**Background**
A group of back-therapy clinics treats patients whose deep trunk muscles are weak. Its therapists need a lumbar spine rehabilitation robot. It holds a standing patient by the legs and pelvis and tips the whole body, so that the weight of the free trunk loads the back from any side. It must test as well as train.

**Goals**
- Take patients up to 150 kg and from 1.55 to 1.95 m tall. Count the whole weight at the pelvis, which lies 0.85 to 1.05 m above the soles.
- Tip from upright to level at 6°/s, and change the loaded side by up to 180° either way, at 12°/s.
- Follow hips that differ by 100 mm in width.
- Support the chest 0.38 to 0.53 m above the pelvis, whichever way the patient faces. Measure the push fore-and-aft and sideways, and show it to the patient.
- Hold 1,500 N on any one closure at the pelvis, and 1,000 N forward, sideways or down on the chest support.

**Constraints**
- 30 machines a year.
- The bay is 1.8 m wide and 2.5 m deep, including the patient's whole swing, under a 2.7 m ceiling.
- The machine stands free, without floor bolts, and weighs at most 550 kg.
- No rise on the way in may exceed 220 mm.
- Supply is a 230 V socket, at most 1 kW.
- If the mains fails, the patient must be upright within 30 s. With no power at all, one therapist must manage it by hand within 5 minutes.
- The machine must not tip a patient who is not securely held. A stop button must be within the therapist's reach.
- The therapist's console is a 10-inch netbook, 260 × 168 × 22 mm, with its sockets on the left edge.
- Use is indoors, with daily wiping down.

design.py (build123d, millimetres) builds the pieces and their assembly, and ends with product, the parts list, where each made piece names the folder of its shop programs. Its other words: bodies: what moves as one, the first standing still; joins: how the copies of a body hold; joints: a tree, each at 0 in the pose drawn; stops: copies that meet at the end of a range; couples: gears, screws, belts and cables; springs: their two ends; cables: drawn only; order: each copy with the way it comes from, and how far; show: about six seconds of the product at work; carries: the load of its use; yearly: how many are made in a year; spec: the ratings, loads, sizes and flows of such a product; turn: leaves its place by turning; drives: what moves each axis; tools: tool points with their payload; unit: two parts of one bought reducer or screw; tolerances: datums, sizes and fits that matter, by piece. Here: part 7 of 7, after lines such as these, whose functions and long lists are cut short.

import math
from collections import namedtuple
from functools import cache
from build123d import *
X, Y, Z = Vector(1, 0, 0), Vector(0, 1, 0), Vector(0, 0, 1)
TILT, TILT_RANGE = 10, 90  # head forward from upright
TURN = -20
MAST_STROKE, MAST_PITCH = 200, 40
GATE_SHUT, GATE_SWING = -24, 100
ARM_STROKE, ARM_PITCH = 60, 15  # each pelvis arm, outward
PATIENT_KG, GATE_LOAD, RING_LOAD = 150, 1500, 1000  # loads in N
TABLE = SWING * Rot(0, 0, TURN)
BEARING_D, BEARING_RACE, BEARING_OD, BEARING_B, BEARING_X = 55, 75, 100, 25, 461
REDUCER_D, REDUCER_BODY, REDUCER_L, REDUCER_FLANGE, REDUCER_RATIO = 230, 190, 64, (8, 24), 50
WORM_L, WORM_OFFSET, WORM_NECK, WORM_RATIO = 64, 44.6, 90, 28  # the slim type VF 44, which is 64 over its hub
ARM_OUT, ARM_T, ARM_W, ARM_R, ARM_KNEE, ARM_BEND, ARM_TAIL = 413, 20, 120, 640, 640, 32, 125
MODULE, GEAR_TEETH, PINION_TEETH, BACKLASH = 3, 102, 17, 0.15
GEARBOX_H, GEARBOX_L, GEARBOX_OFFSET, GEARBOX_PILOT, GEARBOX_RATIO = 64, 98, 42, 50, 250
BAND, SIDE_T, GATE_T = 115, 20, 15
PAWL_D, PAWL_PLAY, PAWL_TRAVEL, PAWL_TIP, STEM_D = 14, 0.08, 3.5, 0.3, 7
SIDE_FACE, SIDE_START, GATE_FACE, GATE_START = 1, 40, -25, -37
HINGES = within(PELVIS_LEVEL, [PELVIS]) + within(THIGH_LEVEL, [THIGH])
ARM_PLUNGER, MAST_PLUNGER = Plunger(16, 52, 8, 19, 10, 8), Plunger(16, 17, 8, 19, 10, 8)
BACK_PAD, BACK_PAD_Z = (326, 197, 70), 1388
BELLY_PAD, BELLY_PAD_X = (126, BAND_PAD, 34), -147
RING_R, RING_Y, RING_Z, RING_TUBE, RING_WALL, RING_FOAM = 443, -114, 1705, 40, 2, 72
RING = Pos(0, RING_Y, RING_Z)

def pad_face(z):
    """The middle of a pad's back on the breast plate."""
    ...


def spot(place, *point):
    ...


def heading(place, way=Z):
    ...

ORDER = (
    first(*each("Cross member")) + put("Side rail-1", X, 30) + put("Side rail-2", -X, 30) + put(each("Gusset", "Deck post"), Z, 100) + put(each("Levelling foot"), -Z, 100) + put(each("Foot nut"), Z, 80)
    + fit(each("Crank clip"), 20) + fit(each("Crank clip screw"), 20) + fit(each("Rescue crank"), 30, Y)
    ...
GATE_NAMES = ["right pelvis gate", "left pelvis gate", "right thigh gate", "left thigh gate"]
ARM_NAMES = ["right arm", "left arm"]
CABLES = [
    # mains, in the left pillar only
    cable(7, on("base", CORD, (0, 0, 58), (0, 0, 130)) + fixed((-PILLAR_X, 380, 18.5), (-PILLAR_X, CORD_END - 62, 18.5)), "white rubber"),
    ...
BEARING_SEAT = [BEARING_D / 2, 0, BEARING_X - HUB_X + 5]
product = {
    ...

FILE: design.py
    "couples": [
        {"follows": "tilt shaft", "drive": "tilt", "ratio": REDUCER_RATIO, "between": ["Reducer input-1", "Reducer output-1"], "unit": True},
        {"follows": "tilt rotor", "drive": "tilt shaft", "ratio": WORM_RATIO, "between": ["Tilt worm-1", "Worm wheel-1"], "unit": True},
        {"follows": "pinion", "drive": "turn", "ratio": -GEAR_TEETH / PINION_TEETH, "between": ["Pinion-1", "Turn gear-1"]},
        {"follows": "turn rotor", "drive": "pinion", "ratio": GEARBOX_RATIO, "between": ["Turn worm-1", "Turn output-1"], "unit": True},
    ],
    "drives": [
        {"joint": "tilt", "by": ["Tilt motor-1", "Tilt rotor-1"], "rated": 1300, "peak": 2600, "speed": 6, "brake": True},
        {"joint": "turn", "by": ["Turn motor-1", "Turn rotor-1"], "rated": 400, "peak": 600, "speed": 12, "brake": True},
        {"joint": "lift", "by": ["Actuator-1", "Actuator rod-1"], "rated": 6000, "peak": 6000, "speed": 5, "brake": True},  # no brake, but a self-locking screw
    ],
    # the patient stands on the turntable and lies in all four clamps; the whole weight is put at the pelvis
    "tools": [{"on": "Back pad-1", "at": spot(TABLE * pad_face(BACK_PAD_Z), 0, 0, BACK_PAD[2]), "payload_kg": PATIENT_KG}],

    # 230 V, 4 A: fused inlet, isolating transformer, motor supply; earth to a stud on the left wall, and from there to the left cover and the frame.
    # 48 V, 12.5 A (motor supply) passes the backup unit and two contactors in series:
    #   tilt driver (20 A, 60 A peak from its capacitors) by the orange cable to the tilt motor, the grey one to its encoder and the black one to its brake;
    #   turn driver (8 A, 24 A peak) by the orange hybrid cable through the trunnion to the turn motor, brake and encoder;
    #   lift driver (24 V, 5 A, ramped).
    # Each servo driver opens its own brake, and only while it holds torque; its brake output is fed by the safety relay, so that either of them drops the brake.
    # The backup unit reports mains failure and a low battery to the control board (grey cable). When the mains fails or the inlet's rocker is put off, the board brings
    #   the patient upright (15 s) and then gives SHUTDOWN, which parts the battery from everything; with a low battery it starts no session.
    # 24 V, 4 A (converter, ahead of the contactors): safety relay, lamp, contactor coils, control board, head, and the netbook's supply (19 V, 2 A).
    # The safety relay opens the contactors, takes the torque off all three drivers and drops both brakes (yellow cables). It reads:
    #   two channels that each pass both stop buttons in series (the console's by way of the control board and its yellow cable),
    #   both tilt limit switches, the crank switch and the tilt driver's ready contact;
    #   the tilt's speed and direction from the driver's encoder output and from the tilt reader (grey cables); it trips above 8 degrees a second;
    #   the four gate switches on two channels that must differ, LOCKED (their NO outputs in series) and OPEN (any NC output), and the four pad switches in series (PADS).
    #     The tilt may leave upright only with every pawl home and every pad pressed on the patient, and stops when a pawl lifts.
    #     The key switch, held against its spring, bridges the gates; the relay then trips on any move away from upright, and the board is told by KEY;
    #   LOAD_OK, the load pin's window of 150 N either side of the carriage's weight; before each move the board checks it against the pin's 0 to 10 V.
    #     The lift runs only upright and with a gate open; outside the window it stops, on its way up or down, and under the key it backs off.
    # Control board: CAN to the drivers (violet cables; on to the lift driver in the yellow one); limit switches, tilt reader, joystick and netbook by their own leads;
    #   turn reader and home switch by the thin cable through the trunnion; the lift's motor and pulses by the column harness,
    #   which twists in the trunnion, passes the slip ring and ends on the foot terminals.
    # 24 V, 0.7 A, CAN, LOCKED, OPEN, PADS and LOAD_OK go on in a loop inside the spine to the head board: gate and pad switches, load pin, clamp sensors, and through the mast
    #   the bridge amplifier, which serves the strain gauges and passes 24 V and CAN on to the screen, and the head board's 5 V to the camera.
    # On both boards, sockets share a series and a pole count only where they have one pin-out.
    # The screen draws its crosshair itself from the forces on the bus.
    "cables": CABLES,
    "order": ORDER,
    "carries": [{"on": [mat], "newtons": 10 * PATIENT_KG} for mat in ("Step mat-1", "Table mat-1")],
    "show": [
        {"move": {"tilt": -TILT, "turn": -TURN}, "seconds": 0.3},
        {"move": {**{f"{gate} lock": PAWL_TRAVEL for gate in GATE_NAMES}, **{f"{arm} lock": ARM_PLUNGER.travel for arm in ARM_NAMES}, "mast lock": MAST_PLUNGER.travel}, "seconds": 0.2},
        {"move": {"lift": -120, "ring height": MAST_STROKE, **dict.fromkeys(GATE_NAMES, GATE_SWING), **dict.fromkeys(ARM_NAMES, ARM_STROKE)}, "seconds": 0.9},
        {"move": {"lift": 0, "ring height": 0, **dict.fromkeys(GATE_NAMES + ARM_NAMES, 0)}, "seconds": 0.8},
        {"move": {f"{name} lock": 0 for name in GATE_NAMES + ARM_NAMES + ["mast"]}, "seconds": 0.2},
        {"move": {"tilt": 45 - TILT}, "seconds": 0.9},
        {"move": {"tilt": TILT_RANGE - TILT, "turn": 180 - TURN}, "seconds": 1.6},
        {"move": {"tilt": 0, "turn": 0}, "seconds": 1.5},
    ],
    "tolerances": {
        **dict.fromkeys(("Right trunnion", "Left trunnion"), {"datums": [[0, ARM_W / 2 - 2, 0], BEARING_SEAT], "features": [{"at": BEARING_SEAT, "size": "js6", "ra": 0.8}]}),
        "Bearing housing": {"features": [{"at": [BEARING_OD / 2, 0, BEARING_B / 2], "size": "H7", "ra": 1.6}]},
        "together": [["Right trunnion", "Right cradle arm"], ["Left trunnion", "Left cradle arm"], ["Seat plate", "Drum hanger"], ["Force block", "Crown plate"], ["Foot bar", "Bar post"]],
    },
    "spec": {
        "grams": 400000, "volts": 230, "watts": 900,
        "loads": [
            {"on": "Pelvis gate-1", "newtons": GATE_LOAD, "way": heading(TABLE, -Y), "at": spot(TABLE * HINGES[0], BELLY_PAD_X, GATE_FACE + GATE_T, 0)},
            {"on": "Ring tube-1", "newtons": RING_LOAD, "way": heading(TABLE, -Y), "at": spot(TABLE * RING, 0, RING_TUBE / 2 - RING_R, 0)},
            {"on": "Ring tube-1", "newtons": RING_LOAD, "way": heading(TABLE, X), "at": spot(TABLE * RING, RING_R - RING_TUBE / 2, 0, 0)},
            {"on": "Ring tube-1", "newtons": RING_LOAD, "way": heading(TABLE, -Z), "at": spot(TABLE * RING, 0, -RING_R, -RING_TUBE / 2)},
        ],
    },
}
